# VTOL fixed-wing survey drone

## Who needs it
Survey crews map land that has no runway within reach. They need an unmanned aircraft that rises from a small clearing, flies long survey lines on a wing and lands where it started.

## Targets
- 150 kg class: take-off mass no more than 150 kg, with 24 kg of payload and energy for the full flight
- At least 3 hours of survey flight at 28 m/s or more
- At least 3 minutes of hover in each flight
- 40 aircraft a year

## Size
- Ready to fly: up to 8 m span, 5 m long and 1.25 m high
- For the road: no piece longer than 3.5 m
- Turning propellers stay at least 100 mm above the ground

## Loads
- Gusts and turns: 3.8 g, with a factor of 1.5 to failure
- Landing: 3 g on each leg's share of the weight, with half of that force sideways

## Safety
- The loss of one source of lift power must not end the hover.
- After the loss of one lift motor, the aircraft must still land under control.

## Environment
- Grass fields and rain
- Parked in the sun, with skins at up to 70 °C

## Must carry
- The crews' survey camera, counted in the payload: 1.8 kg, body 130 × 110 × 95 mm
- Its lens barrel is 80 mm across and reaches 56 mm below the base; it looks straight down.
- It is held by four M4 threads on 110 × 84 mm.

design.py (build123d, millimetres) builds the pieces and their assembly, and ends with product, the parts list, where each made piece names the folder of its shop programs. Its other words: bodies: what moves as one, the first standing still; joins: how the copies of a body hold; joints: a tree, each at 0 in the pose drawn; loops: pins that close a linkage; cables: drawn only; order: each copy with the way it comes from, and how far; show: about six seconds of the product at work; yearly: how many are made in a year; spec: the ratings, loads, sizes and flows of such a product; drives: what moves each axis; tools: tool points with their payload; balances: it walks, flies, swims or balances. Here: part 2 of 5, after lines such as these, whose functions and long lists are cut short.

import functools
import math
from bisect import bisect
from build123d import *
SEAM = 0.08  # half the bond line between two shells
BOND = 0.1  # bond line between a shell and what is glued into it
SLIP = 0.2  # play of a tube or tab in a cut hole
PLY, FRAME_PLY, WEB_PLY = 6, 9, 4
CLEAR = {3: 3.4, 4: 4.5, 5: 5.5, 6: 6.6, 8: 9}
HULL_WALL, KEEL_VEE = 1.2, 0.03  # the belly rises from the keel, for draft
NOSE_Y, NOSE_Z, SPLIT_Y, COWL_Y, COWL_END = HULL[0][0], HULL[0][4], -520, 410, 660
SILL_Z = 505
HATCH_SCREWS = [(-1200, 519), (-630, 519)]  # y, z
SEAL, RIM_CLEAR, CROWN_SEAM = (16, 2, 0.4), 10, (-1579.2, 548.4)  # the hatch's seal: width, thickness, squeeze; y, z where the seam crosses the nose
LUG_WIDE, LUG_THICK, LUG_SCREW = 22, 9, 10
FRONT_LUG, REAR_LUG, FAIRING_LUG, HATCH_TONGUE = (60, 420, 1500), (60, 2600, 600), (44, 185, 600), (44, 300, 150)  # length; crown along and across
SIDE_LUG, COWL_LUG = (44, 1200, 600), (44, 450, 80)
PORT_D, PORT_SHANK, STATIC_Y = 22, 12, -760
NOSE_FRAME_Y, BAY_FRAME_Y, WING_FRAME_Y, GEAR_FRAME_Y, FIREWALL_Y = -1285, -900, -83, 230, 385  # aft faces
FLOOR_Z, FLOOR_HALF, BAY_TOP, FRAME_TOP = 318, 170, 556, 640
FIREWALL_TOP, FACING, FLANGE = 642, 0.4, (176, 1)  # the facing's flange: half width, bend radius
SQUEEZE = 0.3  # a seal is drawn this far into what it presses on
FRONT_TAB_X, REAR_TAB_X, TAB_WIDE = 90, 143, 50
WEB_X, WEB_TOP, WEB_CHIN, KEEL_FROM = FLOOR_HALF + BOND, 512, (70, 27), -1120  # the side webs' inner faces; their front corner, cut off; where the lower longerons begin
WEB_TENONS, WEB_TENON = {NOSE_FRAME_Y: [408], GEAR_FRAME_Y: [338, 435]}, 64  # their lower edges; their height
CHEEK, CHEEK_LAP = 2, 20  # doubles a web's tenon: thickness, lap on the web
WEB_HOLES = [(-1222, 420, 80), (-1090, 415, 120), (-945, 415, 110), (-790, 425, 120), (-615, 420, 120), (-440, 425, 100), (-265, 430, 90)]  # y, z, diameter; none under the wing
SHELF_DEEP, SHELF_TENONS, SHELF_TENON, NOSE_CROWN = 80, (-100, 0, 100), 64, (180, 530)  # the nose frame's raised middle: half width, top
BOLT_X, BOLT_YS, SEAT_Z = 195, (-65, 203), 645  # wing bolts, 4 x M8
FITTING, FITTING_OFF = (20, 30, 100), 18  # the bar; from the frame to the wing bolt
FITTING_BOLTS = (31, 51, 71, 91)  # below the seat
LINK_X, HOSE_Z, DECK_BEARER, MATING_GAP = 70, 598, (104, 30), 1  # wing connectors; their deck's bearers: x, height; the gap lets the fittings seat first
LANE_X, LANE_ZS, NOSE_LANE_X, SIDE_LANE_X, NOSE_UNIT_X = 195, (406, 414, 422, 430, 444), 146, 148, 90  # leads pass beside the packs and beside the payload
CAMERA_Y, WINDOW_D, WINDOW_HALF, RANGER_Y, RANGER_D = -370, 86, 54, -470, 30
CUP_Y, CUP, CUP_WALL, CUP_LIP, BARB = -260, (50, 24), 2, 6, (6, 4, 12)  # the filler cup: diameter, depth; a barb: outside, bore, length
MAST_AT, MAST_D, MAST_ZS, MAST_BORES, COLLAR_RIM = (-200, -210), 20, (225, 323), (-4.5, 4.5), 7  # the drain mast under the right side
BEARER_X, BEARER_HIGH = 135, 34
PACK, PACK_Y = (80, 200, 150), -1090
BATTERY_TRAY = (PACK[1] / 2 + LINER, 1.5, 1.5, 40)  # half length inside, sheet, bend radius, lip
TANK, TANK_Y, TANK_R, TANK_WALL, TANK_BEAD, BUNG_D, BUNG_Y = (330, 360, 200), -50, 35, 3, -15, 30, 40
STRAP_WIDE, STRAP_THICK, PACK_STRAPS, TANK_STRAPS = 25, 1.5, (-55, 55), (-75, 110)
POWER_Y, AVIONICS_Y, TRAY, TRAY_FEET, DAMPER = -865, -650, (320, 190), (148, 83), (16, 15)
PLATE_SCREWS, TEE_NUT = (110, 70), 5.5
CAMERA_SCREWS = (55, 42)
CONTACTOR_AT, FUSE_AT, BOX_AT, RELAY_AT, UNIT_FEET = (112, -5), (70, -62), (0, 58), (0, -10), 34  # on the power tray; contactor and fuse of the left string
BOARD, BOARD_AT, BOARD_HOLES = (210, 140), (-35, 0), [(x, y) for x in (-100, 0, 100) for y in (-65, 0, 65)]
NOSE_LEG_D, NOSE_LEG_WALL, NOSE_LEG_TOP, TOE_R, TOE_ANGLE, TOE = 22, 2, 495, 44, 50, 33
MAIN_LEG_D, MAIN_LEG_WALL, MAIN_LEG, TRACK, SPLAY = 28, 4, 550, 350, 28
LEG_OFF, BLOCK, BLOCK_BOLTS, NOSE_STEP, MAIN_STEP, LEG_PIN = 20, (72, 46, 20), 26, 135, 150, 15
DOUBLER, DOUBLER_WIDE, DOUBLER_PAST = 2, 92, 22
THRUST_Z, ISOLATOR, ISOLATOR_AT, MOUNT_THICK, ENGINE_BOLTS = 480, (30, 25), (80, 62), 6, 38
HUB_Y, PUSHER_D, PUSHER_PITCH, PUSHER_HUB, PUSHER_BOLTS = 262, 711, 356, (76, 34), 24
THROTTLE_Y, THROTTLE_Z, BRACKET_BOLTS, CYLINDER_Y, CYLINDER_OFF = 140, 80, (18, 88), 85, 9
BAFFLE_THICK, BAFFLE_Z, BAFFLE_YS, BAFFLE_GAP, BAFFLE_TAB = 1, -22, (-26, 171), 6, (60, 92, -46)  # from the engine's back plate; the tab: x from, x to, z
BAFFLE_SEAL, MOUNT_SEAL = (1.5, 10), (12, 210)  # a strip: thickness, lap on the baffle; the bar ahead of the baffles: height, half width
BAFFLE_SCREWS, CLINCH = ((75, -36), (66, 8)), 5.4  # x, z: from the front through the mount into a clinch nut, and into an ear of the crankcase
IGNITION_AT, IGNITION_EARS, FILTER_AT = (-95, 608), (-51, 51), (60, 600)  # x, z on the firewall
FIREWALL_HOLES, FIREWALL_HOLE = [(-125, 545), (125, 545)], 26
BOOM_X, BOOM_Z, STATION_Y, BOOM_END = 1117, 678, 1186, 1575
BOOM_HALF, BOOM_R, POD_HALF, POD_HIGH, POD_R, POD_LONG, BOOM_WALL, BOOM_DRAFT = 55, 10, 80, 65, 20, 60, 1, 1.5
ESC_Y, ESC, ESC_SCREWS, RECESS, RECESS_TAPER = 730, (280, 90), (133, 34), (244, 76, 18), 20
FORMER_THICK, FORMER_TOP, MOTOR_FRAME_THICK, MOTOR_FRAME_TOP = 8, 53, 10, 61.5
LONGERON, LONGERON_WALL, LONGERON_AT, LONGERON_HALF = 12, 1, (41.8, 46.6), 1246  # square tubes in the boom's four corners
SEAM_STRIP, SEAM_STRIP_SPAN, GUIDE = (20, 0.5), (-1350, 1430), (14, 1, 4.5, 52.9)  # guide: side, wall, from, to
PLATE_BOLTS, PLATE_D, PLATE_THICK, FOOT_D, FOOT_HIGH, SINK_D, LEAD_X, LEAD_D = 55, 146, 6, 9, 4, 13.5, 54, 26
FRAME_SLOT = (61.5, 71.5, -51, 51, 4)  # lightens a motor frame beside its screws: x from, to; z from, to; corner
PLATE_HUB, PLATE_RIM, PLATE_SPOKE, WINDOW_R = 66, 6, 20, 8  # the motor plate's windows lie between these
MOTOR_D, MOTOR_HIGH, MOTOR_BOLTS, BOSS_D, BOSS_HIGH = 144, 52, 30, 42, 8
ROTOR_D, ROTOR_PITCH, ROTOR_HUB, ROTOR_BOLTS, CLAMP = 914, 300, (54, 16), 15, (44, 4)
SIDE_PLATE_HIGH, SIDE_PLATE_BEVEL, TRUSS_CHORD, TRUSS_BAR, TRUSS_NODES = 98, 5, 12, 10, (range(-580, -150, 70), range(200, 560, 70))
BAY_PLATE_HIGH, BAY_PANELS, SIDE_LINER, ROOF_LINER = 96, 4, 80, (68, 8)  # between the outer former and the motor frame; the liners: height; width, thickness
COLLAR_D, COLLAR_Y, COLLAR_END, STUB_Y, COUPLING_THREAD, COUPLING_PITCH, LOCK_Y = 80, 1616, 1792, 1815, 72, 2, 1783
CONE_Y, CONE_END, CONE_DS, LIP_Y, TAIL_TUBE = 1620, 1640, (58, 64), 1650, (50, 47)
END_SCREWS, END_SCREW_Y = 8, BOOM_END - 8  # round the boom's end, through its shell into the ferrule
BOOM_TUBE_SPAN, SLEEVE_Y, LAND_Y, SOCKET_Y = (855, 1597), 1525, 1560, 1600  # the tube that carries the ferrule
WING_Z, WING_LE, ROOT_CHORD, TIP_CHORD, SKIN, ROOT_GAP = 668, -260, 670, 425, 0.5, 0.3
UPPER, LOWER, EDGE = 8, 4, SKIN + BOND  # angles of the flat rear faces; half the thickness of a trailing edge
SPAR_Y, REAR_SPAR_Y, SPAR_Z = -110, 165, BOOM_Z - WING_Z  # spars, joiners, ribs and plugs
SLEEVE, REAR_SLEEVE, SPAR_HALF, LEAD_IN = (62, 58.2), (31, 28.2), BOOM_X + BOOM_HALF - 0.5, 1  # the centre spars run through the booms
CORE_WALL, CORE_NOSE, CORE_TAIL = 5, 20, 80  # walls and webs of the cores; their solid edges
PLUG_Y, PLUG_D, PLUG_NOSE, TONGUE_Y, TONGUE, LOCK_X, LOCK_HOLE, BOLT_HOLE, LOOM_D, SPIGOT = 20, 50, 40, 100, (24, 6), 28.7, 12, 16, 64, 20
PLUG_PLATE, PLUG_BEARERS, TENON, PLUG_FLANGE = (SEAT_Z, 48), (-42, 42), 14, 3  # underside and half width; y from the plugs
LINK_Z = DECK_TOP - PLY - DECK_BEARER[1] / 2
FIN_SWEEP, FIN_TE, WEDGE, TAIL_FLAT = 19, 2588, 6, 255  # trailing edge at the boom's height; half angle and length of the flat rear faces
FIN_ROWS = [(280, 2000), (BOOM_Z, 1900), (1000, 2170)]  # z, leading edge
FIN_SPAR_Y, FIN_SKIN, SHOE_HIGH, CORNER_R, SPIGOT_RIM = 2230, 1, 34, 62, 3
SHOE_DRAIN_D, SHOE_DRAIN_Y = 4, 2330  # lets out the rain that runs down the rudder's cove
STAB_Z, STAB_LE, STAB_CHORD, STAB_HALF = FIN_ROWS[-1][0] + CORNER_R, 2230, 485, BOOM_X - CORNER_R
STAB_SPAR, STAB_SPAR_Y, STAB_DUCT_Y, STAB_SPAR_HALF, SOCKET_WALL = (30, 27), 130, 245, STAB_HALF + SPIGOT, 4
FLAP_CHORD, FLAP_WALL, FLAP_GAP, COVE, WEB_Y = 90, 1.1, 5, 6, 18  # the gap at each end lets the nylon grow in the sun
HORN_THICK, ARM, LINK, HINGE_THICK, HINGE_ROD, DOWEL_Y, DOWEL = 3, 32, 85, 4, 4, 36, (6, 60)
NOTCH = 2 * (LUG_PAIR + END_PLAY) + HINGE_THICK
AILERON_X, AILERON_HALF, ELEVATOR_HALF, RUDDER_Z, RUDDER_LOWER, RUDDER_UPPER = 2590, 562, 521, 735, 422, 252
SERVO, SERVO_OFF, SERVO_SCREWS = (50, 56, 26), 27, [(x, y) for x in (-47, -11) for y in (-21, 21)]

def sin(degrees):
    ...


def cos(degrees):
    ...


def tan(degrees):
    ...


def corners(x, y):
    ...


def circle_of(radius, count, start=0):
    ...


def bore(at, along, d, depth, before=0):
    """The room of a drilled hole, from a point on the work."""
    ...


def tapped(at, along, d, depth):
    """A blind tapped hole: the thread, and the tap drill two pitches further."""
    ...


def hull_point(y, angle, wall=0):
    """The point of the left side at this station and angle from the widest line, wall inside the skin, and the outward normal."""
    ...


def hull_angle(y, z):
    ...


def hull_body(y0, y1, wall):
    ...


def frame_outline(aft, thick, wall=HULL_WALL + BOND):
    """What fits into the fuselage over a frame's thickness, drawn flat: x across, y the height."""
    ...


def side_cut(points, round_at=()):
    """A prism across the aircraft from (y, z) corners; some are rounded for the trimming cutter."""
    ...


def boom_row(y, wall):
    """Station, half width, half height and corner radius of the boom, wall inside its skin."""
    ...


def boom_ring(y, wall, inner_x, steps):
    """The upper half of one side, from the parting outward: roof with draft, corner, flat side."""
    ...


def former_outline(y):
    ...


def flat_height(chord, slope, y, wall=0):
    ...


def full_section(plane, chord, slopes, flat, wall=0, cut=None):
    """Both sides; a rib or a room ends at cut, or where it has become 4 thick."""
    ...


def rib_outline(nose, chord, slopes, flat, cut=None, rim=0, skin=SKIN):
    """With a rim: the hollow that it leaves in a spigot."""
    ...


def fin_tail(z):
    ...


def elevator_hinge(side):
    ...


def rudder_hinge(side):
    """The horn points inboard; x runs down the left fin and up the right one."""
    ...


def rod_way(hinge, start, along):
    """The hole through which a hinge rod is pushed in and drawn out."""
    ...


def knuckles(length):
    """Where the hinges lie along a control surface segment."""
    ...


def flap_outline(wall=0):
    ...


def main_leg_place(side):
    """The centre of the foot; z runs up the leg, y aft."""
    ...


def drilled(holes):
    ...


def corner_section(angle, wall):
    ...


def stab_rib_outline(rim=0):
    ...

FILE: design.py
@functools.cache
def make_tail_corner_left():
    """Turns the fin into the stabiliser. Its hollow spigots are their end ribs; a socket takes the spar, and a web leads its moment round the bend"""
    z, nose = FIN_ROWS[-1]
    at_fin = Plane(origin=(0, 0, z + SEAM), x_dir=(0, 1, 0), z_dir=(0, 0, -1))
    at_stab = Plane(origin=(SEAM - CORNER_R, STAB_LE, STAB_Z), x_dir=(0, 1, 0), z_dir=(-1, 0, 0))
    tail, slope = fin_tail(z - SPIGOT), tan(WEDGE) * cos(FIN_SWEEP)
    seat, deep = at_stab.from_local_coords((STAB_SPAR_Y, 0)), STAB_SPAR_HALF - STAB_HALF + 1
    socket = bore(seat, (1, 0, 0), STAB_SPAR[0] + 2 * SOCKET_WALL, deep + SOCKET_WALL, 1)
    web = Solid.make_box(4 * CORNER_R, SPIGOT_RIM, 4 * CORNER_R, Plane(origin=(-2 * CORNER_R, seat.Y - SPIGOT_RIM / 2, z - CORNER_R)))
    with BuildPart() as corner:
        add(Solid.make_loft([corner_section(10 * k, 0) for k in range(10)]))
        add(Solid.make_loft([corner_section(angle, 1.3) for angle in (2, *range(10, 90, 10), 88)]).cut(socket, web), mode=Mode.SUBTRACT)
        with BuildSketch(at_fin):
            add(rib_outline(nose + 1.5, tail - nose - 1.5, [0.994 * slope] * 2, TAIL_FLAT, tail - 135, skin=FIN_SKIN))
        extrude(amount=SPIGOT)
        with BuildSketch(at_stab):
            add(stab_rib_outline())
            add(stab_rib_outline(SPIGOT_RIM), mode=Mode.SUBTRACT)
            with Locations((STAB_SPAR_Y, 0)):
                Circle(STAB_SPAR[0] / 2 + SOCKET_WALL)
                Rectangle(2 * SOCKET_WALL, 100)
                Circle((STAB_SPAR[0] + SLIP) / 2, mode=Mode.SUBTRACT)
            add(stab_rib_outline(), mode=Mode.INTERSECT)
        extrude(amount=SPIGOT)
        with BuildSketch(at_fin.offset(SPIGOT + 1)):
            add(rib_outline(nose + 1.5, tail - nose - 1.5, [0.994 * slope] * 2, TAIL_FLAT, tail - 135, SPIGOT_RIM, FIN_SKIN))
            with Locations((seat.Y, 0)):
                Rectangle(SPIGOT_RIM, 100, mode=Mode.SUBTRACT)
        extrude(amount=-SPIGOT - 5, mode=Mode.SUBTRACT)
        with BuildSketch(at_stab):
            with Locations((255, 0)):
                SlotOverall(120, 22)
        extrude(amount=-10, mode=Mode.SUBTRACT)
        add(bore(seat, (1, 0, 0), STAB_SPAR[0] + SLIP, deep, 1), mode=Mode.SUBTRACT)
        add([rod_way(Pos(-BOOM_X, STAB_LE, STAB_Z) * elevator_hinge(1), ELEVATOR_HALF, 1), rod_way(rudder_hinge(1), RUDDER_UPPER, -1)], mode=Mode.SUBTRACT)
    return corner.part


def make_tail_corner_right():
    return mirror(make_tail_corner_left(), Plane.YZ)


def shoe_section(angle, wall):
    z, nose = FIN_ROWS[0]
    front, tail = nose + 8 * sin(angle) + 60 * (1 - cos(angle)), fin_tail(z - SHOE_HIGH * sin(angle)) - 25 * (1 - cos(angle))
    plane = Plane(origin=(0, front, z - SEAM - SHOE_HIGH * sin(angle)), x_dir=(0, 1, 0), z_dir=(0, 0, -1))
    return full_section(plane, tail - front, [tan(WEDGE) * cos(FIN_SWEEP) * cos(angle)] * 2, TAIL_FLAT * (tail - front) / (fin_tail(z) - nose), wall)


def make_fin_shoe():
    z, nose = FIN_ROWS[0]
    slope, top = tan(WEDGE) * cos(FIN_SWEEP), Plane(origin=(0, 0, z - SEAM), x_dir=(0, 1, 0), z_dir=(0, 0, -1))
    with BuildPart() as shoe:
        add(Solid.make_loft([shoe_section(angle, 0) for angle in (0, 15, 30, 45, 60, 72, 80)]))
        add(Solid.make_loft([shoe_section(angle, 2) for angle in (4, 20, 35, 50)]), mode=Mode.SUBTRACT)
        with BuildSketch(top):  # spigot
            add(rib_outline(nose, fin_tail(z) - nose, (slope, slope), TAIL_FLAT, fin_tail(z) - 130, skin=FIN_SKIN))
        extrude(amount=-SPIGOT)
        with BuildSketch(top.offset(-SPIGOT)):
            add(rib_outline(nose, fin_tail(z) - nose, (slope, slope), TAIL_FLAT, fin_tail(z) - 130, SPIGOT_RIM, FIN_SKIN))
            with Locations((nose + 160, 0)):
                Rectangle(SPIGOT_RIM, 100, mode=Mode.SUBTRACT)
        extrude(amount=SPIGOT + 3, mode=Mode.SUBTRACT)
        add(bore((0, SHOE_DRAIN_Y, z), (0, 0, -1), SHOE_DRAIN_D, SHOE_HIGH), mode=Mode.SUBTRACT)
    return shoe.part


def make_flap_segment(length):
    """A hollow length of control surface along z, with a notch and a solid rib at each hinge."""
    walls = [(0, 4), *((s - NOTCH / 2 - 1.8, s + NOTCH / 2 + 1.8) for s in knuckles(length)), (length - 4, length)]
    with BuildPart() as segment:
        extrude(flap_outline(), length, dir=(0, 0, 1))
        for (_, start), (end, _) in zip(walls, walls[1:]):
            extrude(flap_outline(FLAP_WALL).moved(Pos(0, 0, start)), end - start, dir=(0, 0, 1), mode=Mode.SUBTRACT)
        with Locations(*[(-8, 0, s) for s in knuckles(length)]):
            Box(30, 30, NOTCH, mode=Mode.SUBTRACT)
        with BuildSketch():
            for y, d in ((0, HINGE_ROD + 0.5), (18, 10), (DOWEL_Y, DOWEL[0] + 0.3)):  # hinge rod, powder way, dowel
                with Locations((y, 0)):
                    Circle(d / 2)
        extrude(amount=length, mode=Mode.SUBTRACT)
    return segment.part


def make_aileron_segment():
    return make_flap_segment(AILERON_HALF)


def make_elevator_segment():
    return make_flap_segment(ELEVATOR_HALF)


def make_rudder_lower():
    return make_flap_segment(RUDDER_LOWER)


def make_rudder_upper():
    return make_flap_segment(RUDDER_UPPER)


# ---------------------------------------------------------------- frames and floors: cut flat, x across, y the height

def cut_circles(places, d):
    """Round holes, as faces to cut from a sketch."""
    return [Face(Wire.make_circle(d / 2)).moved(Pos(*p)) for p in places]


def cut_window(x0, x1, y0, y1, r=0):
    face = Face(Wire.make_polygon([(x0, y0), (x1, y0), (x1, y1), (x0, y1)]))
    return face.fillet_2d(r, face.vertices()) if r else face


def bay_window(top):
    """The way through a frame: the floor lies in its square foot."""
    face = cut_window(-FLOOR_HALF - SLIP, FLOOR_HALF + SLIP, FLOOR_Z, top)
    return face.fillet_2d(25, face.vertices().group_by(Axis.Y)[-1])


def slots(places, wide, z):
    """For the tabs of a floor or a shelf whose underside is at z."""
    return [cut_window(x - (wide + SLIP) / 2, x + (wide + SLIP) / 2, z, z + PLY + 2 * SLIP) for x in places]


def both_sides(x0, x1, z0, z1, r=0):
    return [cut_window(x0, x1, z0, z1, r), cut_window(-x1, -x0, z0, z1, r)]


WEB_OUT = WEB_X + WEB_PLY
BEAM_OUT = WEB_OUT + BOND + LONGERON


def beam_notches():
    """Beside a frame's window, for the side webs and their longerons."""
    rows = ((WEB_OUT, FLOOR_Z, WEB_TOP), (BEAM_OUT, FLOOR_Z, FLOOR_Z + LONGERON), (BEAM_OUT, WEB_TOP - LONGERON, WEB_TOP))
    return [cut for x, z0, z1 in rows for cut in both_sides(FLOOR_HALF, x + BOND, z0 - BOND * (z0 > FLOOR_Z), z1 + BOND)]


def end_slots(aft, tab_x):
    """In the nose frame and the gear frame, for floor, side webs and leg shelf."""
    webs = [cut for z in WEB_TENONS[aft] for cut in both_sides(WEB_X - SLIP, WEB_OUT + CHEEK + SLIP, z - BOND, z + WEB_TENON + BOND)]
    return [*slots((-tab_x, tab_x), TAB_WIDE, FLOOR_Z), *webs, *slots(SHELF_TENONS, SHELF_TENON, WEB_TOP)]


def fitting_bolts():
    return [(s * BOLT_X, SEAT_Z - down) for s in (1, -1) for down in FITTING_BOLTS]


def block_places(side):
    """The lower and upper block of a main leg (side 1, -1) or the nose leg (0); z up the leg, y aft."""
    top = main_leg_place(side) * Pos(0, 0, MAIN_LEG) if side else Pos(0, NOSE_FRAME_Y + LEG_OFF, NOSE_LEG_TOP)
    return [top * Pos(0, 0, -LEG_PIN - down) for down in (MAIN_STEP if side else NOSE_STEP, 0)]


def block_bolts(side):
    """Two bolts into each block, then the one through the leg."""
    lower, upper = block_places(side)
    return [(at * Pos(x, 0, 0)).position for at, x in ((lower, -BLOCK_BOLTS), (lower, BLOCK_BOLTS), (upper, -BLOCK_BOLTS), (upper, BLOCK_BOLTS), (upper, 0))]


def make_plate(outline, cuts, thick):
    with BuildPart() as plate:
        with BuildSketch():
            add(outline)
            for cut in cuts:
                add(cut, mode=Mode.SUBTRACT)
        extrude(amount=thick, dir=(0, 0, 1))
    return plate.part


def make_frame(aft, top, cuts, thick=FRAME_PLY):
    return make_plate(frame_outline(aft, thick), [cut_window(-300, 300, top, 900), *cuts], thick)


def lead_windows(x, half, past):
    return both_sides(x - half, x + half, LANE_ZS[0] - past, LANE_ZS[-1] + past, 9)


def make_nose_frame():
    """Carries the nose leg behind it; the backup pack and the generator's controller lie on its front."""
    half, top = NOSE_CROWN
    return make_frame(NOSE_FRAME_Y, top, [*both_sides(half, 300, SILL_Z - RIM_CLEAR, top), *end_slots(NOSE_FRAME_Y, FRONT_TAB_X), *lead_windows(NOSE_LANE_X - 6, 18, 26),
                                          *cut_circles([(p.X, p.Z) for p in block_bolts(0)], CLEAR[6])])


def make_bay_frame():
    return make_frame(BAY_FRAME_Y, SILL_Z - RIM_CLEAR, [bay_window(600), *beam_notches(), *lead_windows(LANE_X, 10, 12), *cut_circles([(x, 290) for x in (-80, 0, 80)], 30)], PLY)


def make_splice_frame():
    return make_frame(SPLIT_Y + FRAME_PLY / 2, 800, [bay_window(660), *beam_notches(), *lead_windows(LANE_X, 10, 12), *cut_circles([(x, 290) for x in (-80, 0, 80)], 30)])


def tenon_slot(x, z):
    return cut_window(x - PLY / 2 - SLIP, x + PLY / 2 + SLIP, z - (TENON + SLIP) / 2, z + (TENON + SLIP) / 2)


def deck_slots():
    return [tenon_slot(s * DECK_BEARER[0], LINK_Z) for s in (1, -1)]


def make_wing_frame():
    looms = [cut_window(s * LINK_X - 25, s * LINK_X + 25, LINK_Z - 11, LINK_Z + 11, 8) for s in (1, -1)]
    return make_frame(WING_FRAME_Y, FRAME_TOP, [bay_window(BAY_TOP), *beam_notches(), *cut_circles(fitting_bolts(), CLEAR[6]), *cut_circles([(0, HOSE_Z)], 30), *looms, *deck_slots()])


def make_gear_frame():
    """The floor backs the lower block of each leg and the shelf the upper one, so that drag at a foot does not bend it."""
    bolts = fitting_bolts() + [(p.X, p.Z) for side in (1, -1) for p in block_bolts(side)]
    windows = [*both_sides(62, 158, 533, 580, 12), cut_window(-42, 42, 345, 470, 25)]
    return make_frame(GEAR_FRAME_Y, FRAME_TOP, [*end_slots(GEAR_FRAME_Y, REAR_TAB_X), *deck_slots(), *windows, *cut_circles(bolts, CLEAR[6])])


def make_side_web():
    """With its two longerons a beam from nose frame to gear frame, which carries the load in place of the shells; x aft. Its grain lies at 45 degrees."""
    front, rear, (long, high) = NOSE_FRAME_Y, GEAR_FRAME_Y - FRAME_PLY, WEB_CHIN
    with BuildPart() as web:
        with BuildSketch():
            Polygon((front, FLOOR_Z + high), (front + long, FLOOR_Z), (rear, FLOOR_Z), (rear, WEB_TOP), (front, WEB_TOP), align=None)
            add([cut_window(aft - FRAME_PLY, aft, z, z + WEB_TENON) for aft, zs in WEB_TENONS.items() for z in zs])
            for y, z, d in WEB_HOLES:
                with Locations((y, z)):
                    Circle(d / 2, mode=Mode.SUBTRACT)
        extrude(amount=WEB_PLY, dir=(0, 0, 1))
    return web.part


def make_tenon_cheek():
    """Bonded on the outer face of a side web, it fills the mortise and shares the tenon's load; x aft."""
    return make_plate(cut_window(0, FRAME_PLY + CHEEK_LAP, 0, WEB_TENON), [], CHEEK)


BEAM_LONGERONS = {"Sill longeron": (NOSE_FRAME_Y + 1, WEB_TOP - LONGERON / 2), "Keel longeron": (KEEL_FROM, FLOOR_Z + LONGERON / 2)}  # front end, z


def longeron_length(piece):
    return GEAR_FRAME_Y - FRAME_PLY - 1 - BEAM_LONGERONS[piece][0]


def make_leg_shelf():
    """Lies across both side beams, with its tenons in a leg's frame just above the upper blocks; y runs away from that frame."""
    half = round(BEAM_OUT)
    with BuildPart() as shelf:
        with BuildSketch():
            add([cut_window(-half, half, 0, SHELF_DEEP), *(cut_window(x - SHELF_TENON / 2, x + SHELF_TENON / 2, -FRAME_PLY, 0) for x in SHELF_TENONS)])
        extrude(amount=PLY, dir=(0, 0, 1))
    return shelf.part


def make_gear_doubler():
    """Bonded on the gear frame under both blocks of a main leg: their bolts bear in it, not in the plywood. y runs up the leg."""
    holes = [(0, 0), *((x, y) for x in (-BLOCK_BOLTS, BLOCK_BOLTS) for y in (-MAIN_STEP, 0))]
    outline = cut_window(-DOUBLER_WIDE / 2, DOUBLER_WIDE / 2, -MAIN_STEP - DOUBLER_PAST, DOUBLER_PAST, 10)
    return make_plate(outline, [*cut_circles(holes, 6.2), cut_window(-22, 22, 35 - MAIN_STEP, -35, 20)], DOUBLER)


def make_deck_bearer():
    return make_bearer(WING_FRAME_Y, GEAR_FRAME_Y - FRAME_PLY, DECK_BEARER[1])


def make_connector_deck():
    """Holds the two sockets under the centre wing's plugs."""
    half = DECK_BEARER[0] + PLY / 2
    cuts = [*cut_circles([(s * LINK_X, PLUG_Y) for s in (1, -1)], PLUG_D + SLIP), cut_window(18 - half, half - 18, PLUG_Y + 55, GEAR_FRAME_Y - 30, 20)]
    return make_plate(cut_window(-half, half, WING_FRAME_Y + BOND, GEAR_FRAME_Y - FRAME_PLY - BOND), cuts, PLY)


def firewall_cuts():
    return [*cut_circles([(x, THRUST_Z + z) for x, z in corners(*ISOLATOR_AT)], CLEAR[6]), *cut_circles(FIREWALL_HOLES, FIREWALL_HOLE),
            *cut_circles([(IGNITION_AT[0] + x, IGNITION_AT[1]) for x in IGNITION_EARS], TEE_NUT)]


def make_firewall():
    return make_frame(FIREWALL_Y, FIREWALL_TOP, firewall_cuts())


FLANGE_LONG, FACING_TOP = COWL_Y - FIREWALL_Y - 1, FIREWALL_TOP - FACING - FLANGE[1]  # where the bend begins


def facing_face():
    return frame_outline(FIREWALL_Y + FACING, FACING, 6).cut(cut_window(-300, 300, FACING_TOP, 900), *firewall_cuts()).face()


def make_firewall_facing():
    """Its flange, bent aft, shields the firewall's seal from below."""
    half, r = FLANGE
    with BuildPart() as sheet:
        extrude(facing_face(), FACING, dir=(0, 0, 1))
        with BuildSketch(Plane.YZ):
            with Locations((FACING_TOP, -r)):
                Circle(r + FACING)
                Circle(r, mode=Mode.SUBTRACT)
                Rectangle(r + FACING, r + FACING, align=Align.MIN, mode=Mode.INTERSECT)
            add(cut_window(FIREWALL_TOP - FACING, FIREWALL_TOP, FACING - FLANGE_LONG, -r))
        extrude(amount=half, both=True)
    return sheet.part


def make_firewall_seal():
    """Closes the engine bay above the firewall: it presses on both shells, on the wing's lower skin and on the cowl's edge."""
    y0, y1 = FIREWALL_Y - FRAME_PLY, COWL_Y + 0.4 + SQUEEZE
    top = [(y, WING_Z - flat_height(ROOT_CHORD, tan(LOWER), y - WING_LE) + SQUEEZE) for y in (y1, y0)]
    with BuildPart() as seal:
        add(hull_body(GEAR_FRAME_Y, COWL_END, HULL_WALL - SQUEEZE))
        with Locations((0, FIREWALL_Y, WING_Z)):
            Box(2 * FLANGE[0], 4 * FLANGE_LONG, 4 * FLANGE_LONG)
        add(side_cut([(y0, FIREWALL_TOP), (y1, FIREWALL_TOP), *top]), mode=Mode.INTERSECT)
    return seal.part


def make_hatch_arch():
    return make_plate(frame_outline(BAY_FRAME_Y, PLY), [cut_window(-300, 300, 0, SILL_Z + RIM_CLEAR), frame_outline(BAY_FRAME_Y, PLY, 30)], PLY)


def make_floor(y0, y1, tab, cuts):
    with BuildPart() as floor:
        with BuildSketch():
            add(cut_window(-FLOOR_HALF, FLOOR_HALF, y0, y1))
            with Locations(tab, (-tab[0], tab[1])):
                Rectangle(TAB_WIDE, 2 * FRAME_PLY)
            add(cuts, mode=Mode.SUBTRACT)
        extrude(amount=PLY, dir=(0, 0, 1))
    return floor.part


def strap_notches(half, ys):
    return [cut_window(*sorted((s * half, s * 200)), y - STRAP_WIDE / 2 - 1, y + STRAP_WIDE / 2 + 1) for s in (-1, 1) for y in ys]

def tray_feet(y):
    return [(u, y + v) for u, v in corners(*TRAY_FEET)]


def make_front_floor():
    narrow = [cut_window(*sorted((s * 145, s * 200)), NOSE_FRAME_Y - 1, NOSE_FRAME_Y + WEB_CHIN[0]) for s in (-1, 1)]
    cuts = [*narrow, *cut_circles([(0, NOSE_FRAME_Y + LEG_OFF)], NOSE_LEG_D + 2), *cut_circles(tray_feet(POWER_Y) + tray_feet(AVIONICS_Y), TEE_NUT),
            *strap_notches(2 * PACK[0], [PACK_Y + y for y in PACK_STRAPS]), *(cut_window(-110, 110, y - 55, y + 55, 25) for y in (POWER_Y + 25, AVIONICS_Y))]
    return make_floor(NOSE_FRAME_Y, SPLIT_Y - SEAM, (FRONT_TAB_X, NOSE_FRAME_Y), cuts)


def make_rear_floor():
    end = GEAR_FRAME_Y - FRAME_PLY
    cuts = [cut_window(-75, 75, RANGER_Y - 25, CAMERA_Y + 68, 20), *both_sides(20, 105, -200, -115, 20), *both_sides(20, 105, -35, 30, 20),
            *cut_circles([(x, CAMERA_Y - 30 + y) for x, y in corners(*PLATE_SCREWS)], TEE_NUT),
            *strap_notches(TANK[0] / 2, [TANK_Y + y for y in TANK_STRAPS])]
    return make_floor(SPLIT_Y + SEAM, end, (REAR_TAB_X, end), cuts)


def make_floor_bearer():
    """Stands on edge under the payload bay, from frame to frame; x aft. The tank's strap passes through its notch."""
    strap = TANK_Y + TANK_STRAPS[0]
    outline = cut_window(SPLIT_Y + FRAME_PLY / 2 + BOND, WING_FRAME_Y - FRAME_PLY - BOND, FLOOR_Z - BEARER_HIGH, FLOOR_Z)
    return make_plate(outline, [cut_window(strap - STRAP_WIDE / 2 - 2, strap + STRAP_WIDE / 2 + 2, FLOOR_Z - 3, FLOOR_Z + 1)], PLY)


def make_crowned(long, along, across, past, thick):
    """A strip that lies inside a shell and reaches past the origin along x; z points out, its face is crowned to the shell."""
    half, drop = LUG_WIDE / 2, across - math.sqrt(across ** 2 - LUG_WIDE ** 2 / 4)
    axis = Axis((0, 0, -along), (0, 1, 0))
    with BuildSketch(Plane.YZ) as section:
        with BuildLine():
            ThreePointArc((-half, -drop), (0, 0), (half, -drop))
            Polyline((half, -drop), (half, -thick), (-half, -thick), (-half, -drop))
        make_face()
    with BuildPart() as strip:
        revolve(section.sketch.rotate(axis, math.degrees((past - long) / along)), axis, math.degrees(long / along))
    return strip.part


def make_lug(sizes, sealed=False):
    """Bonded inside a shell's rim, it takes the screw of a cover; the hatch's seal runs through a groove."""
    with BuildPart() as lug:
        add(make_crowned(*sizes, LUG_SCREW, LUG_THICK))
        add(bore((0, 0, 0), (0, 0, -1), 5, LUG_THICK + 1, 1).rotate(Axis.Z, 90), mode=Mode.SUBTRACT)
        if sealed:
            with Locations((SILL_Z - HATCH_SCREWS[0][1], 0, 0)):
                Box(SEAL[0] + 2, 2 * LUG_WIDE, 2 * (SEAL[1] + 0.4), mode=Mode.SUBTRACT)
    return lug.part


def make_front_lug():
    return make_lug(FRONT_LUG, sealed=True)


def make_rear_lug():
    return make_lug(REAR_LUG, sealed=True)


def make_cowl_lug():
    return make_lug(COWL_LUG)


def make_side_lug():
    return make_lug(SIDE_LUG)


def make_fairing_lug():
    return make_lug(FAIRING_LUG)


def make_hatch_tongue():
    """Bonded under the hatch's front edge, it hooks under the nose."""
    return make_crowned(*HATCH_TONGUE, 14, 4)


def fitting_taps():
    """Tapped holes as entry, direction, thread and depth."""
    return [((0, 0, 0), (0, 0, -1), 8, 20)] + [((0, -FITTING_OFF, -down), (0, 1, 0), 6, 16) for down in FITTING_BOLTS]


def make_fuselage_fitting():
    """Takes a wing bolt from above; four bolts hold it on a frame."""
    with BuildPart() as fitting:
        with Locations((0, -FITTING_OFF, 0)):
            Box(*FITTING, align=(Align.CENTER, Align.MIN, Align.MAX))
        add([tapped(*tap) for tap in fitting_taps()], mode=Mode.SUBTRACT)
    return fitting.part


def block_taps():
    return [((x, -LEG_OFF, 0), (0, 1, 0), 6, 16) for x in (-BLOCK_BOLTS, BLOCK_BOLTS)]


def make_leg_block(d):
    """Carries a leg on a frame; the bolt through the leg screws into its far wall."""
    wide, deep, high = BLOCK
    with BuildPart() as block:
        with BuildSketch(Plane.XY.offset(-high / 2)):
            with Locations((0, deep / 2 - LEG_OFF)):
                Rectangle(wide, deep)
            chamfer(vertices().group_by(Axis.Y)[-1], 18)
            Circle((d + 0.1) / 2, mode=Mode.SUBTRACT)
        extrude(amount=high)
        add([*(tapped(*tap) for tap in block_taps()), bore((0, -LEG_OFF, 0), (0, 1, 0), CLEAR[6], LEG_OFF, 1), bore((0, 0, 0), (0, 1, 0), 6, deep)], mode=Mode.SUBTRACT)
    return block.part


def make_nose_leg_block():
    return make_leg_block(NOSE_LEG_D)


def make_main_leg_block():
    return make_leg_block(MAIN_LEG_D)


def make_main_leg():
    with BuildPart() as leg:
        with BuildSketch():
            Circle(MAIN_LEG_D / 2)
            Circle(MAIN_LEG_D / 2 - MAIN_LEG_WALL, mode=Mode.SUBTRACT)
        extrude(amount=MAIN_LEG)
        add(bore((0, -MAIN_LEG_D, MAIN_LEG - LEG_PIN), (0, 1, 0), 6.2, 2 * MAIN_LEG_D), mode=Mode.SUBTRACT)
    return leg.part


NOSE_LEG_STRAIGHT = NOSE_LEG_TOP - NOSE_LEG_D / 2 - TOE * cos(TOE_ANGLE) - TOE_R * sin(TOE_ANGLE)
TOE_END = (0, TOE_R * (1 - cos(TOE_ANGLE)) + TOE * sin(TOE_ANGLE), NOSE_LEG_D / 2 - NOSE_LEG_TOP)


def make_nose_leg():
    """Hangs from its upper end at the origin; its toe is bent aft. Hardened and tempered, it yields at 520 N m; a drifting 3 g landing asks 200."""
    with BuildPart() as leg:
        with BuildLine(Plane.YZ) as path:
            shank = Line((0, 0), (0, -NOSE_LEG_STRAIGHT))
            bend = CenterArc((TOE_R, -NOSE_LEG_STRAIGHT), TOE_R, 180, TOE_ANGLE)
            Line(bend @ 1, TOE_END[1:])
        with BuildSketch():
            Circle(NOSE_LEG_D / 2)
            Circle(NOSE_LEG_D / 2 - NOSE_LEG_WALL, mode=Mode.SUBTRACT)
        sweep(path=path.line)
        add(bore((0, -NOSE_LEG_D, -LEG_PIN), (0, 1, 0), 6.2, 2 * NOSE_LEG_D), mode=Mode.SUBTRACT)
    return leg.part


def make_turned(profile, holes=()):
    """A round piece about z from (radius, z) corners."""
    with BuildPart() as piece:
        with BuildSketch(Plane.XZ):
            Polygon(*profile, align=None)
        revolve(axis=Axis.Z)
        if holes:
            add(list(holes), mode=Mode.SUBTRACT)
    return piece.part


PORT_OUTSIDE = [(PORT_D / 2 - 4, 3), (PORT_D / 2, 1), (PORT_D / 2, 0), (PORT_SHANK / 2, 0), (PORT_SHANK / 2, -12), (3, -12), (3, -24)]


def make_nose_port():
    """The total-pressure port in the nose, with a nipple for its hose."""
    return make_turned([(1.5, 3), *PORT_OUTSIDE, (1.5, -24)])


def string_units(side):
    """Where the fuse and the contactor of the left (1) or right string stand on the power tray; x points outboard."""
    return [Pos(side * x, y, 0) * Rot(0, 0, 90 - 90 * side) for x, y in (FUSE_AT, CONTACTOR_AT)]


def tray_screws():
    """From below, into the insulating housings of fuses, contactors and fuse box."""
    return [tuple((at * Pos(u, 0, 0)).position)[:2] for at in (*string_units(1), *string_units(-1), Pos(*BOX_AT)) for u in (-UNIT_FEET, UNIT_FEET)]


def make_power_tray():
    return make_plate(cut_window(-TRAY[0] / 2, TRAY[0] / 2, -TRAY[1] / 2, TRAY[1] / 2, 8), cut_circles(corners(*TRAY_FEET) + tray_screws(), CLEAR[4]), 4)


def board_posts():
    return [(BOARD_AT[0] + x, BOARD_AT[1] + y) for x, y in BOARD_HOLES]


def make_avionics_tray():
    windows = [cut_window(BOARD_AT[0] + x - 36, BOARD_AT[0] + x + 36, y - 20, y + 20, 12) for x, y in corners(50, 32)]
    holes = [*cut_circles(corners(*TRAY_FEET), CLEAR[4]), *cut_circles(board_posts(), 4.2), *windows]
    return make_plate(cut_window(-TRAY[0] / 2, TRAY[0] / 2, -TRAY[1] / 2, TRAY[1] / 2, 8), holes, 2)


def make_power_board():
    return make_plate(cut_window(-BOARD[0] / 2, BOARD[0] / 2, -BOARD[1] / 2, BOARD[1] / 2), cut_circles(BOARD_HOLES, 3.2), 1.6)


def make_payload_plate():
    holes = [*cut_circles([(x, y - 30) for x, y in corners(*PLATE_SCREWS)], CLEAR[4]), *cut_circles(corners(*CAMERA_SCREWS), CLEAR[4]),
             *cut_circles([(0, 0)], 90), *cut_circles([(0, RANGER_Y - CAMERA_Y)], 26)]
    return make_plate(cut_window(-PLATE_SCREWS[0] - 12, PLATE_SCREWS[0] + 12, -132, 72, 10), holes, 3)


def make_belly_window():
    """Bedded in sealant over the camera's opening."""
    return make_plate(cut_window(-WINDOW_HALF, WINDOW_HALF, -WINDOW_HALF, WINDOW_HALF, 10), [], 2)


def make_battery_tray():
    """A channel whose two lips keep the packs from sliding fore and aft."""
    half, t, r, lip = BATTERY_TRAY
    with BuildPart() as tray:
        with BuildSketch(Plane.YZ):
            outer = cut_window(-half - t, half + t, 0, lip)
            add(outer.fillet_2d(r + t, outer.vertices().group_by(Axis.Y)[0]))
            add(cut_window(-half, half, t, lip + 10, r), mode=Mode.SUBTRACT)
        extrude(amount=2 * PACK[0], both=True)
    return tray.part


def tank_body(wall):
    """Rounded, with draft to both sides of its parting at half height."""
    wide, long, high = (v - 2 * wall for v in TANK)
    with BuildPart() as body:
        with BuildSketch():
            RectangleRounded(wide, long, TANK_R + 15 - wall)
        extrude(amount=high / 2, taper=2)
        fillet(body.edges().group_by(Axis.Z)[-1], TANK_R - wall)
        with Locations((0, TANK_BEAD, TANK[2] / 2 + 34)):  # a bead stiffens top and bottom
            Cylinder(40 + wall, wide, rotation=(0, 90, 0), mode=Mode.SUBTRACT)
        mirror(about=Plane.XY)
    return body.part.solid()


def tank_holes():
    return [((0, BUNG_Y, TANK[2] / 2), (0, 0, -1), BUNG_D, 6)]


def make_fuel_tank():
    with BuildPart() as tank:
        add(tank_body(0))
        add(tank_body(TANK_WALL), mode=Mode.SUBTRACT)
        add(drilled(tank_holes()), mode=Mode.SUBTRACT)
    return tank.part


CUP_DRAIN = CUP[0] / 2 - CUP_WALL - BARB[1] / 2 - 0.5  # below the cup's axis


def make_filler_cup():
    """The fuel coupling is clamped in its floor; what is spilt stays behind its lip and runs off through the barb. z points out, y up."""
    (d, deep), wall, (barb, inside, long) = CUP, CUP_WALL, BARB
    r, floor = d / 2, wall - deep
    with BuildPart() as cup:
        add(make_turned([(4.1, -deep), (r, -deep), (r, 0), (r + COLLAR_RIM, 0), (r + COLLAR_RIM, 0.8), (r + COLLAR_RIM - 2, wall), (r - wall - CUP_LIP, wall),
                         (r - wall - CUP_LIP, 0), (r - wall, -wall), (r - wall, floor), (4.1, floor)]))
        with Locations((0, -CUP_DRAIN, floor)):
            Cylinder(barb / 2, long + wall, align=DOWN)
            Cylinder(inside / 2, long + wall, align=DOWN, mode=Mode.SUBTRACT)
    return cup.part


def make_drain_mast():
    """Leads the tank's vent and the cup's drain overboard, clear of the skin; its collar is bonded on the belly."""
    (x, y), (foot, top), (barb, inside, long) = MAST_AT, MAST_ZS, BARB
    ends = y - 2 * MAST_D, y + 2 * MAST_D
    with BuildPart() as mast:
        add(bore((x, y, foot), (0, 0, 1), MAST_D + 2 * COLLAR_RIM, top - foot))
        add(hull_body(*ends, -2 * BOND - CUP_WALL), mode=Mode.INTERSECT)
        add(hull_body(*ends, -2 * BOND), mode=Mode.SUBTRACT)
        with Locations((x, y, foot)):
            Cylinder(MAST_D / 2, top - foot, align=UP)
            with Locations(*[(0, v, 0) for v in MAST_BORES]):
                Cylinder(barb / 2, top - foot + long, align=UP)
                Cylinder(inside / 2, top - foot + long, align=UP, mode=Mode.SUBTRACT)
    return mast.part


def make_engine_mount():
    """Lies on the four isolators and carries engine and throttle servo."""
    x, z = ISOLATOR_AT
    with BuildPart() as mount:
        with BuildSketch():
            RectangleRounded(2 * x + 32, 2 * z + 32, 16)
            with Locations((0, 70)):
                RectangleRounded(64, 60, 8)
            add([*cut_circles(corners(x, z), CLEAR[6]), *cut_circles(corners(ENGINE_BOLTS, ENGINE_BOLTS), CLEAR[8]), *cut_circles([(0, 0)], 64),
                 *(hole for (u, v), d in ((BRACKET_BOLTS, 4), (BAFFLE_SCREWS[0], CLEAR[4])) for hole in cut_circles([(-u, v), (u, v)], d))], mode=Mode.SUBTRACT)
            with Locations((-x + 6, 0), (x - 6, 0)):
                SlotOverall(48, 24, rotation=90, mode=Mode.SUBTRACT)
        extrude(amount=MOUNT_THICK)
    return mount.part


BRACKET_THICK, BRACKET_WIDE, BRACKET_LONG, BRACKET_HIGH = 2, 60, 88, 32
SHELF_Z = THROTTLE_Z - SERVO[2] / 2


def bracket_servo_holes():
    return [(x + SERVO_OFF, THROTTLE_Y - LINK + y) for x, y in SERVO_SCREWS]


def make_throttle_bracket():
    """An angle on the engine mount: y aft from the mount, its shelf's upper face at z = 0."""
    t = BRACKET_THICK
    with BuildPart() as bracket:
        with BuildSketch(Plane.YZ):
            Polygon((0, -t), (BRACKET_LONG, -t), (BRACKET_LONG, 0), (t, 0), (t, BRACKET_HIGH), (0, BRACKET_HIGH), align=None)
            fillet(vertices().sort_by_distance((t, 0))[0], t)
            fillet(vertices().sort_by_distance((0, -t))[0], 2 * t)
        extrude(amount=BRACKET_WIDE / 2, both=True)
        add([*(bore((x, y, 0), (0, 0, -1), CLEAR[3], 4, 1) for x, y in bracket_servo_holes()),
             *(bore((s * BRACKET_BOLTS[0], 0, BRACKET_BOLTS[1] - SHELF_Z), (0, 1, 0), CLEAR[4], 4, 1) for s in (-1, 1))], mode=Mode.SUBTRACT)
    return bracket.part


ENGINE_Y = FIREWALL_Y + FACING + ISOLATOR[1] + MOUNT_THICK
BAFFLE_INNER, CASE_X, NECK = 25, 43.5, (161, 32)  # the deck's edge beside the engine's neck and its crankcase; the neck: from y, radius with its gap


def baffle_edge(y):
    """How far out a baffle's deck reaches."""
    return round(hull_point(ENGINE_Y + y, hull_angle(ENGINE_Y + y, THRUST_Z + BAFFLE_Z), HULL_WALL + BAFFLE_GAP)[0].X)


def baffle_deck(side):
    """Its corners between the two bends, drawn for the left; the notch lies round the cylinder's fins."""
    (front, rear), t, middle = BAFFLE_YS, BAFFLE_THICK, CYLINDER_Y + CYLINDER_OFF * side
    edge = [*((baffle_edge(y), y) for y in (front, 40, 100, 140)), (baffle_edge(rear), rear - 6), (baffle_edge(rear), rear - t)]
    inner = [(BAFFLE_INNER, rear - t), (BAFFLE_INNER, NECK[0]), (CASE_X, NECK[0]), (CASE_X, middle + 50), (149, middle + 50), (149, middle - 50), (CASE_X, middle - 50), (CASE_X, 19), (51, 19)]
    return [(51, 2 * t), (99, 2 * t), (99, front), *edge, *inner]


def baffle_wall():
    """Its corners above the bend, as x and z; it closes the cowl behind the cylinders."""
    y, foot, out = BAFFLE_YS[1], BAFFLE_Z + BAFFLE_THICK, baffle_edge(BAFFLE_YS[1])
    arch = [hull_point(ENGINE_Y + y, angle, HULL_WALL + BAFFLE_GAP)[0] for angle in range(10, 100, 10)]
    neck = [(NECK[1] * cos(angle), NECK[1] * sin(angle)) for angle in range(70, -30, -18)]
    return [(BAFFLE_INNER, foot), (out, foot), (out, 0), *((max(round(p.X), 1), round(p.Z - THRUST_Z)) for p in arch), (1, NECK[1]), *neck]


def make_baffle(side):
    """Lets the scoops' air out only through a cylinder's fins, downward over the silencer."""
    t, (x0, x1, low), rear = BAFFLE_THICK, BAFFLE_TAB, BAFFLE_YS[1]
    with BuildPart() as baffle:
        with BuildSketch(Plane.XY.offset(BAFFLE_Z - t)):
            Polygon(*baffle_deck(side), align=None)
        extrude(amount=t, dir=(0, 0, 1))
        for y, points, screw, d in zip((0, rear), ([(x0, low), (x1, low), (x1, BAFFLE_Z - 2 * t), (x0, BAFFLE_Z - 2 * t)], baffle_wall()), BAFFLE_SCREWS, (CLINCH, CLEAR[4])):
            with BuildSketch(Plane.XZ.offset(-y)):
                Polygon(*points, align=None)
                add(cut_circles([screw], d), mode=Mode.SUBTRACT)
            extrude(amount=t, dir=(0, 1, 0))
        for start, end, centre, turn in ((x0, x1, (2 * t, BAFFLE_Z - 2 * t), 90), (BAFFLE_INNER, baffle_edge(rear), (rear - t, BAFFLE_Z + t), 270)):  # the bends
            with BuildSketch(Plane.YZ.offset(start)):
                with Locations(centre):
                    Circle(2 * t)
                    Circle(t, mode=Mode.SUBTRACT)
                    Rectangle(2 * t, 2 * t, rotation=turn, align=Align.MIN, mode=Mode.INTERSECT)
            extrude(amount=end - start, dir=(1, 0, 0))
    return baffle.part


def make_baffle_left():
    return make_baffle(1)


def make_baffle_right():
    return mirror(make_baffle(-1), Plane.YZ)


@functools.cache
def make_baffle_seal_left():
    """Bonded along a baffle's deck and round its wall, it lies against the cowl."""
    (thick, lap), z, y = BAFFLE_SEAL, THRUST_Z + BAFFLE_Z, ENGINE_Y + BAFFLE_YS[1]
    with BuildPart() as seal:
        with BuildSketch(Plane.YZ.offset(BOND)):
            Polygon((COWL_Y + 1, z), (y - BAFFLE_THICK, z), (y, z + BAFFLE_THICK), (y, WING_Z), (y - thick, WING_Z), (y - thick, z + thick), (COWL_Y + 1, z + thick), align=None)
        extrude(amount=300, dir=(1, 0, 0))
        add(hull_body(COWL_Y, COWL_END, HULL_WALL - SQUEEZE), mode=Mode.INTERSECT)
        add(hull_body(COWL_Y, COWL_END, HULL_WALL + BAFFLE_GAP + lap), mode=Mode.SUBTRACT)
    return seal.part


def make_mount_seal():
    """Lies across the firewall at the height of the baffles' decks, and presses on their front edges and on the engine mount."""
    (high, half), wide, face = MOUNT_SEAL, ISOLATOR_AT[0] + 18, FIREWALL_Y + FACING
    with BuildPart() as seal:
        with BuildSketch(Plane.XY.offset(THRUST_Z + BAFFLE_Z + 3)):
            add([cut_window(-half, half, face, ENGINE_Y + BAFFLE_YS[0] + SQUEEZE), cut_window(-wide, wide, face, face + ISOLATOR[1] + SQUEEZE)])
        extrude(amount=high, dir=(0, 0, -1))
    return seal.part


def make_pusher_plate():
    return make_plate(Face(Wire.make_circle(PUSHER_HUB[0] / 2 - 3)), [*cut_circles(circle_of(PUSHER_BOLTS, 6), CLEAR[6]), *cut_circles([(0, 0)], 14)], 5)


# ---------------------------------------------------------------- inside the booms

def motor_frame_taps():
    return [((x, z, MOTOR_FRAME_THICK / 2), (0, -math.copysign(1, z), 0), 5, 15) for x, z in corners(PLATE_BOLTS, MOTOR_FRAME_TOP)]


def side_windows(sizes):
    with BuildSketch() as windows:
        for wide, high in sizes:
            RectangleRounded(wide, high, 8)
        Circle(R_TUBE + 5, mode=Mode.SUBTRACT)
        Rectangle(10, 200, mode=Mode.SUBTRACT)
    return windows.sketch


def make_boom_frame(outline, top, windows, thick, taps, opened=0):
    """Holds the four longerons, in holes or in notches opened outward; its ring takes the boom tube, and cables pass through it or beside it."""
    with BuildPart() as part:
        with BuildSketch():
            add(outline)
            Rectangle(200, 2 * top, mode=Mode.INTERSECT)
            add(side_windows(windows), mode=Mode.SUBTRACT)
            Circle(R_TUBE, mode=Mode.SUBTRACT)
            with Locations(*corners(*(v + opened / 2 for v in LONGERON_AT))):
                Rectangle(LONGERON + SLIP + opened, LONGERON + SLIP + opened, mode=Mode.SUBTRACT)
        extrude(amount=thick, dir=(0, 0, 1))
        add([tapped(*tap) for tap in taps], mode=Mode.SUBTRACT)
    return part.part


def make_motor_frame():
    """Two of these, bonded into a pod, tie the upper motor plate to the lower one."""
    return make_boom_frame(former_outline(STATION_Y).cut(*both_sides(*FRAME_SLOT)), MOTOR_FRAME_TOP, ((58, 108), (143, 68)), MOTOR_FRAME_THICK, motor_frame_taps())


def former_taps():
    return [((x, z, FORMER_THICK / 2), (-math.copysign(1, x), 0, 0), 4, 9.5) for x, z in corners(BOOM_HALF - BOOM_WALL - BOND, ESC_SCREWS[1])]


FORMER_WINDOWS = (56, 90), (94, 50)


def make_boom_former():
    """Stiffens the boom at each end of the controllers, and takes their screws."""
    return make_boom_frame(former_outline(0), FORMER_TOP, FORMER_WINDOWS, FORMER_THICK, former_taps(), opened=20)


BOOM_INSIDE = 2 * (BOOM_HALF - BOOM_WALL - BOND)
LOCK_BAR = 10


def truss_windows(high, rows):
    """The triangles between the diagonals of a plate."""
    z = high / 2 - TRUSS_CHORD + TRUSS_BAR / 2
    for nodes in rows:
        points = [(y, z * (-1) ** k) for k, y in enumerate(nodes)]
        for triangle in zip(points, points[1:], points[2:]):
            face = Face(Wire.make_polygon(triangle).offset_2d(-TRUSS_BAR / 2))
            yield face.fillet_2d(5, face.vertices())


def make_boom_side_plate():
    """Laps the upper and the lower longeron between the inner formers, and hangs both on the wing's spars.
    Its outer edges are bevelled to lie in the shell's corners; turned over, it serves the boom's other side."""
    half, bar = ESC_Y - ESC_SCREWS[0] - FORMER_THICK / 2 - BOND, TONGUE[1] / 2 + LOCK_BAR
    holes = [*cut_circles([(SPAR_Y, 0)], SLEEVE[0] + SLIP), *cut_circles([(REAR_SPAR_Y, 0)], REAR_SLEEVE[0] + SLIP), *cut_circles([(PLUG_Y, 0)], PLUG_D + SLIP),
             cut_window(TONGUE_Y - TONGUE[0] / 2 - SLIP, TONGUE_Y + TONGUE[0] / 2 + SLIP, -bar, bar),
             *cut_circles([(-42, 0)], 44), *truss_windows(SIDE_PLATE_HIGH - 2 * SIDE_PLATE_BEVEL, TRUSS_NODES)]
    with BuildPart() as plate:
        add(make_plate(cut_window(-half, half, -SIDE_PLATE_HIGH / 2, SIDE_PLATE_HIGH / 2), holes, PLY))
        chamfer(plate.faces().sort_by(Axis.Z)[-1].outer_wire().edges().filter_by(Axis.X), SIDE_PLATE_BEVEL)
    return plate.part


BAY = ESC_Y + ESC_SCREWS[0] + FORMER_THICK / 2 + BOND, STATION_Y - PLATE_BOLTS - MOTOR_FRAME_THICK / 2 - BOND  # from the outer former to the motor frame
BAY_PLATE_X = LONGERON_AT[0] + LONGERON / 2 + BOND


def make_bay_plate():
    """Bonded on the upper and the lower longeron, it takes a rotor pair's thrust from the motor frame to the outer former."""
    half = (BAY[1] - BAY[0]) / 2
    nodes = [(half - TRUSS_BAR / 2) * (2 * k / BAY_PANELS - 1) for k in range(BAY_PANELS + 1)]
    return make_plate(cut_window(-half, half, -BAY_PLATE_HIGH / 2, BAY_PLATE_HIGH / 2), truss_windows(BAY_PLATE_HIGH, [nodes]), WEB_PLY)


def bay_stations(end):
    return [end * (BAY[0] + (BAY[1] - BAY[0]) * k / 12) for k in range(13)]


def make_side_liner(end):
    """Fills the room between a bay plate and the skin, so that the flat side cannot buckle when the sun warms it."""
    skin, back = [(boom_row(y, BOOM_WALL + BOND)[1], y) for y in bay_stations(end)], BAY_PLATE_X + WEB_PLY + BOND
    with BuildPart() as liner:
        with BuildSketch():
            with BuildLine():
                Spline(*skin)
                Polyline(skin[-1], (back, skin[-1][1]), (back, skin[0][1]), skin[0])
            make_face()
        extrude(amount=SIDE_LINER / 2, both=True)
    return liner.part


def make_roof_liner(end):
    """Backs the roof or the floor of the same bay, between the longerons and under the seam strip."""
    wide, thick = ROOF_LINER
    top = [(y, boom_ring(y, BOOM_WALL + BOND, wide / 2, 2)[0].Z) for y in bay_stations(end)]
    bottom = [(y, z - thick) for y, z in top]
    with BuildPart() as liner:
        with BuildSketch(Plane.YZ):
            with BuildLine():
                Spline(*top)
                Spline(*bottom)
                for k in (0, -1):
                    Line(top[k], bottom[k])
            make_face()
        extrude(amount=wide / 2, both=True)
    return liner.part


ROOF_LINER_Z = boom_ring(0, BOOM_WALL + BOND, ROOF_LINER[0] / 2, 2)[0].Z


def make_flat_liner(long, wide, cuts=()):
    """Its bonded face lies at z = 0, y runs along the boom."""
    with BuildPart() as liner:
        with BuildSketch():
            Rectangle(wide, long - 2 * BOND)
            for cut in cuts:
                add(cut, mode=Mode.SUBTRACT)
        extrude(amount=-CORE_WALL)
    return liner.part


def make_middle_liner():
    """Backs the roof or the floor between the inner formers; its notches clear the screw guides above and the drains below."""
    half = GUIDE[0] / 2 + 1
    return make_flat_liner(2 * (ESC_Y - ESC_SCREWS[0]) - FORMER_THICK, ROOF_LINER[0], both_sides(LOCK_X - half, BOOM_HALF, TONGUE_Y - half, TONGUE_Y + half))


def make_controller_liner():
    """Backs the roof or the floor between the two formers of a pair of controllers."""
    return make_flat_liner(2 * ESC_SCREWS[0] - FORMER_THICK, ROOF_LINER[0])


def make_pod_liner():
    """Backs a pod's flat side between its motor frames."""
    return make_flat_liner(2 * PLATE_BOLTS - MOTOR_FRAME_THICK, SIDE_LINER)


def make_lock_bar():
    """Spans the boom; the tongues of both wings are screwed down on it."""
    return make_plate(cut_window(-BOOM_INSIDE / 2, BOOM_INSIDE / 2, -TONGUE[0] / 2, TONGUE[0] / 2), cut_circles([(-LOCK_X, 0), (LOCK_X, 0)], 6), LOCK_BAR)


RIB_BACK = BOOM_HALF + ROOT_GAP + 0.5 + PLY  # from the boom's middle to the back of a wing's end rib


def make_lock_tongue():
    """Its head lies behind the end rib; x runs into the boom. It is bonded in with the boom in place, so that its screw needs no slot."""
    with BuildPart() as tongue:
        with BuildSketch():
            add([cut_window(-10, 0, -22, 22), cut_window(0, RIB_BACK - LOCK_X + 11, -TONGUE[0] / 2, TONGUE[0] / 2)])
            chamfer(vertices().group_by(Axis.X)[-1], 4)
            with Locations((RIB_BACK - LOCK_X, 0)):
                Circle(CLEAR[6] / 2, mode=Mode.SUBTRACT)
        extrude(amount=TONGUE[1], dir=(0, 0, 1))
    return tongue.part


def plate_windows():
    with BuildSketch() as windows:
        Circle(PLATE_D / 2 - PLATE_RIM)
        Circle(PLATE_HUB / 2, mode=Mode.SUBTRACT)
        with PolarLocations(0, 2, 45, 180):
            Rectangle(PLATE_D, PLATE_SPOKE, mode=Mode.SUBTRACT)
        fillet(vertices(), WINDOW_R)
    return windows.sketch


def make_motor_plate():
    """Carries one motor on four spokes; their feet pass through the skin and stand on the motor frames."""
    with BuildPart() as plate:
        with BuildSketch():
            Circle(PLATE_D / 2)
            with PolarLocations(PLATE_BOLTS * math.sqrt(2) - 8, 4, 45):
                SlotOverall(30, 14)
            fillet([v for v in vertices() if abs(math.hypot(v.X, v.Y) - PLATE_D / 2) < 0.01 and abs(v.Y) > 1], 4.5)
            add(plate_windows(), mode=Mode.SUBTRACT)
            Circle(15, mode=Mode.SUBTRACT)
        extrude(amount=PLATE_THICK)
        with Locations(*corners(PLATE_BOLTS, PLATE_BOLTS)):
            Cylinder(FOOT_D / 2, FOOT_HIGH, align=(Align.CENTER, Align.CENTER, Align.MAX))
            Hole(CLEAR[5] / 2)
        with Locations(Rot(180, 0, 0)):
            with PolarLocations(MOTOR_BOLTS, 4, 45):
                CounterSinkHole(CLEAR[6] / 2, SINK_D / 2, counter_sink_angle=90)
    return plate.part


def make_rotor_clamp():
    return make_plate(Face(Wire.make_circle(CLAMP[0] / 2)), [*cut_circles(circle_of(ROTOR_BOLTS, 4, 45), CLEAR[5]), *cut_circles([(0, 0)], 10)], CLAMP[1])


# The tail coupling: the collar draws the tail's cone into the boom's ferrule. z runs aft, as the aircraft's y
# The collar runs back by more than its thread, so that both cones are seated first; its lock screw bears on the stub ring at any angle
R_COLLAR, R_THREAD, R_TUBE = COLLAR_D / 2, COUPLING_THREAD / 2, TAIL_TUBE[0] / 2 + 0.1
R_LAND = R_COLLAR - BOOM_WALL - 0.15
FERRULE_FRONT = [(27, SLEEVE_Y), (28, SLEEVE_Y + 1), (28, LAND_Y), (R_LAND, LAND_Y), (R_LAND, BOOM_END + 0.2), (R_COLLAR, BOOM_END + 0.2)]
FERRULE_REAR = [(R_COLLAR, COLLAR_Y - 2), (R_COLLAR - 1, COLLAR_Y - 1), (34.5, COLLAR_Y - 1), (34.5, COLLAR_Y + 3), (R_THREAD, COLLAR_Y + 3), (R_THREAD, CONE_END - 1.5), (34.5, CONE_END)]
FERRULE_CONE = [(CONE_DS[1] / 2, CONE_END), (CONE_DS[0] / 2, CONE_Y), (28, CONE_Y), (28, SOCKET_Y)]
FERRULE_BORE = [(R_TUBE, SOCKET_Y), (R_TUBE, SLEEVE_Y + 0.5), (R_TUBE + 0.5, SLEEVE_Y)]
CONE_OUTSIDE = [(CONE_DS[0] / 2 + 0.3, CONE_Y + 2), (CONE_DS[1] / 2 + 0.45, CONE_END + 3), (34, CONE_END + 3), (34, LIP_Y), (28, LIP_Y), (28, LIP_Y + 30)]
COLLAR_FRONT = [(R_THREAD + 1, COLLAR_Y), (R_THREAD, COLLAR_Y + 1), (R_THREAD, LIP_Y - 7), (R_THREAD + 0.3, LIP_Y - 7), (R_THREAD + 0.3, LIP_Y), (28.25, LIP_Y)]
R_PILOT, R_RECESS, LAND_FROM = 33, 38, LOCK_Y - 9
COLLAR_REAR = [(28.25, LIP_Y + 8), (R_RECESS, LIP_Y + 8), (R_RECESS, LAND_FROM), (R_PILOT + 0.1, LAND_FROM), (R_PILOT + 0.1, COLLAR_END - 0.5), (R_PILOT + 0.6, COLLAR_END)]
STUB_RING_OUTSIDE = [(R_PILOT - 0.7, LAND_FROM), (R_PILOT, LAND_FROM + 1), (R_PILOT, STUB_Y), (R_COLLAR - FIN_SKIN - BOND, STUB_Y), (R_COLLAR - FIN_SKIN - BOND, STUB_Y + 16)]
STUB_RING_BORE = [(R_PILOT - 3, LAND_FROM), (R_PILOT - 3, STUB_Y - 4), (R_TUBE, STUB_Y - 4), (R_TUBE, STUB_Y + 16)]
SPANNER_HOLES = [((0, s * R_COLLAR, LIP_Y + 4), (0, -s, 0), 5, 4) for s in (1, -1)]  # for a hook spanner, DIN 1810 B


def ferrule_taps():
    return [((x, y, END_SCREW_Y), (-x, -y, 0), 4, 8) for x, y in circle_of(R_LAND, END_SCREWS, 180 / END_SCREWS)]

def make_boom_ferrule():
    return make_turned([*FERRULE_FRONT, *FERRULE_REAR, *FERRULE_CONE, *FERRULE_BORE], [tapped(*tap) for tap in ferrule_taps()])


def make_tail_cone():
    return make_turned([(R_TUBE, CONE_Y + 2), *CONE_OUTSIDE, (R_TUBE, LIP_Y + 30)])


def make_tail_collar():
    outside = [(R_COLLAR - 1, COLLAR_END), (R_COLLAR, COLLAR_END - 1), (R_COLLAR, COLLAR_Y + 1), (R_COLLAR - 1, COLLAR_Y)]
    return make_turned([*COLLAR_FRONT, *COLLAR_REAR, *outside], [bore((R_COLLAR, 0, LOCK_Y), (-1, 0, 0), 6, 10, 1), *drilled(SPANNER_HOLES)])


def make_stub_ring():
    """Holds the tail tube in the fin's stub and centres the collar."""
    return make_turned([*STUB_RING_OUTSIDE, *STUB_RING_BORE[::-1]])


# ---------------------------------------------------------------- inside the wing and tail: ribs are cut flat, x aft, y up

def slot_between(y0, y1, z, high):
    return cut_window(y0, y1, z - high / 2, z + high / 2, high / 2 - 1)
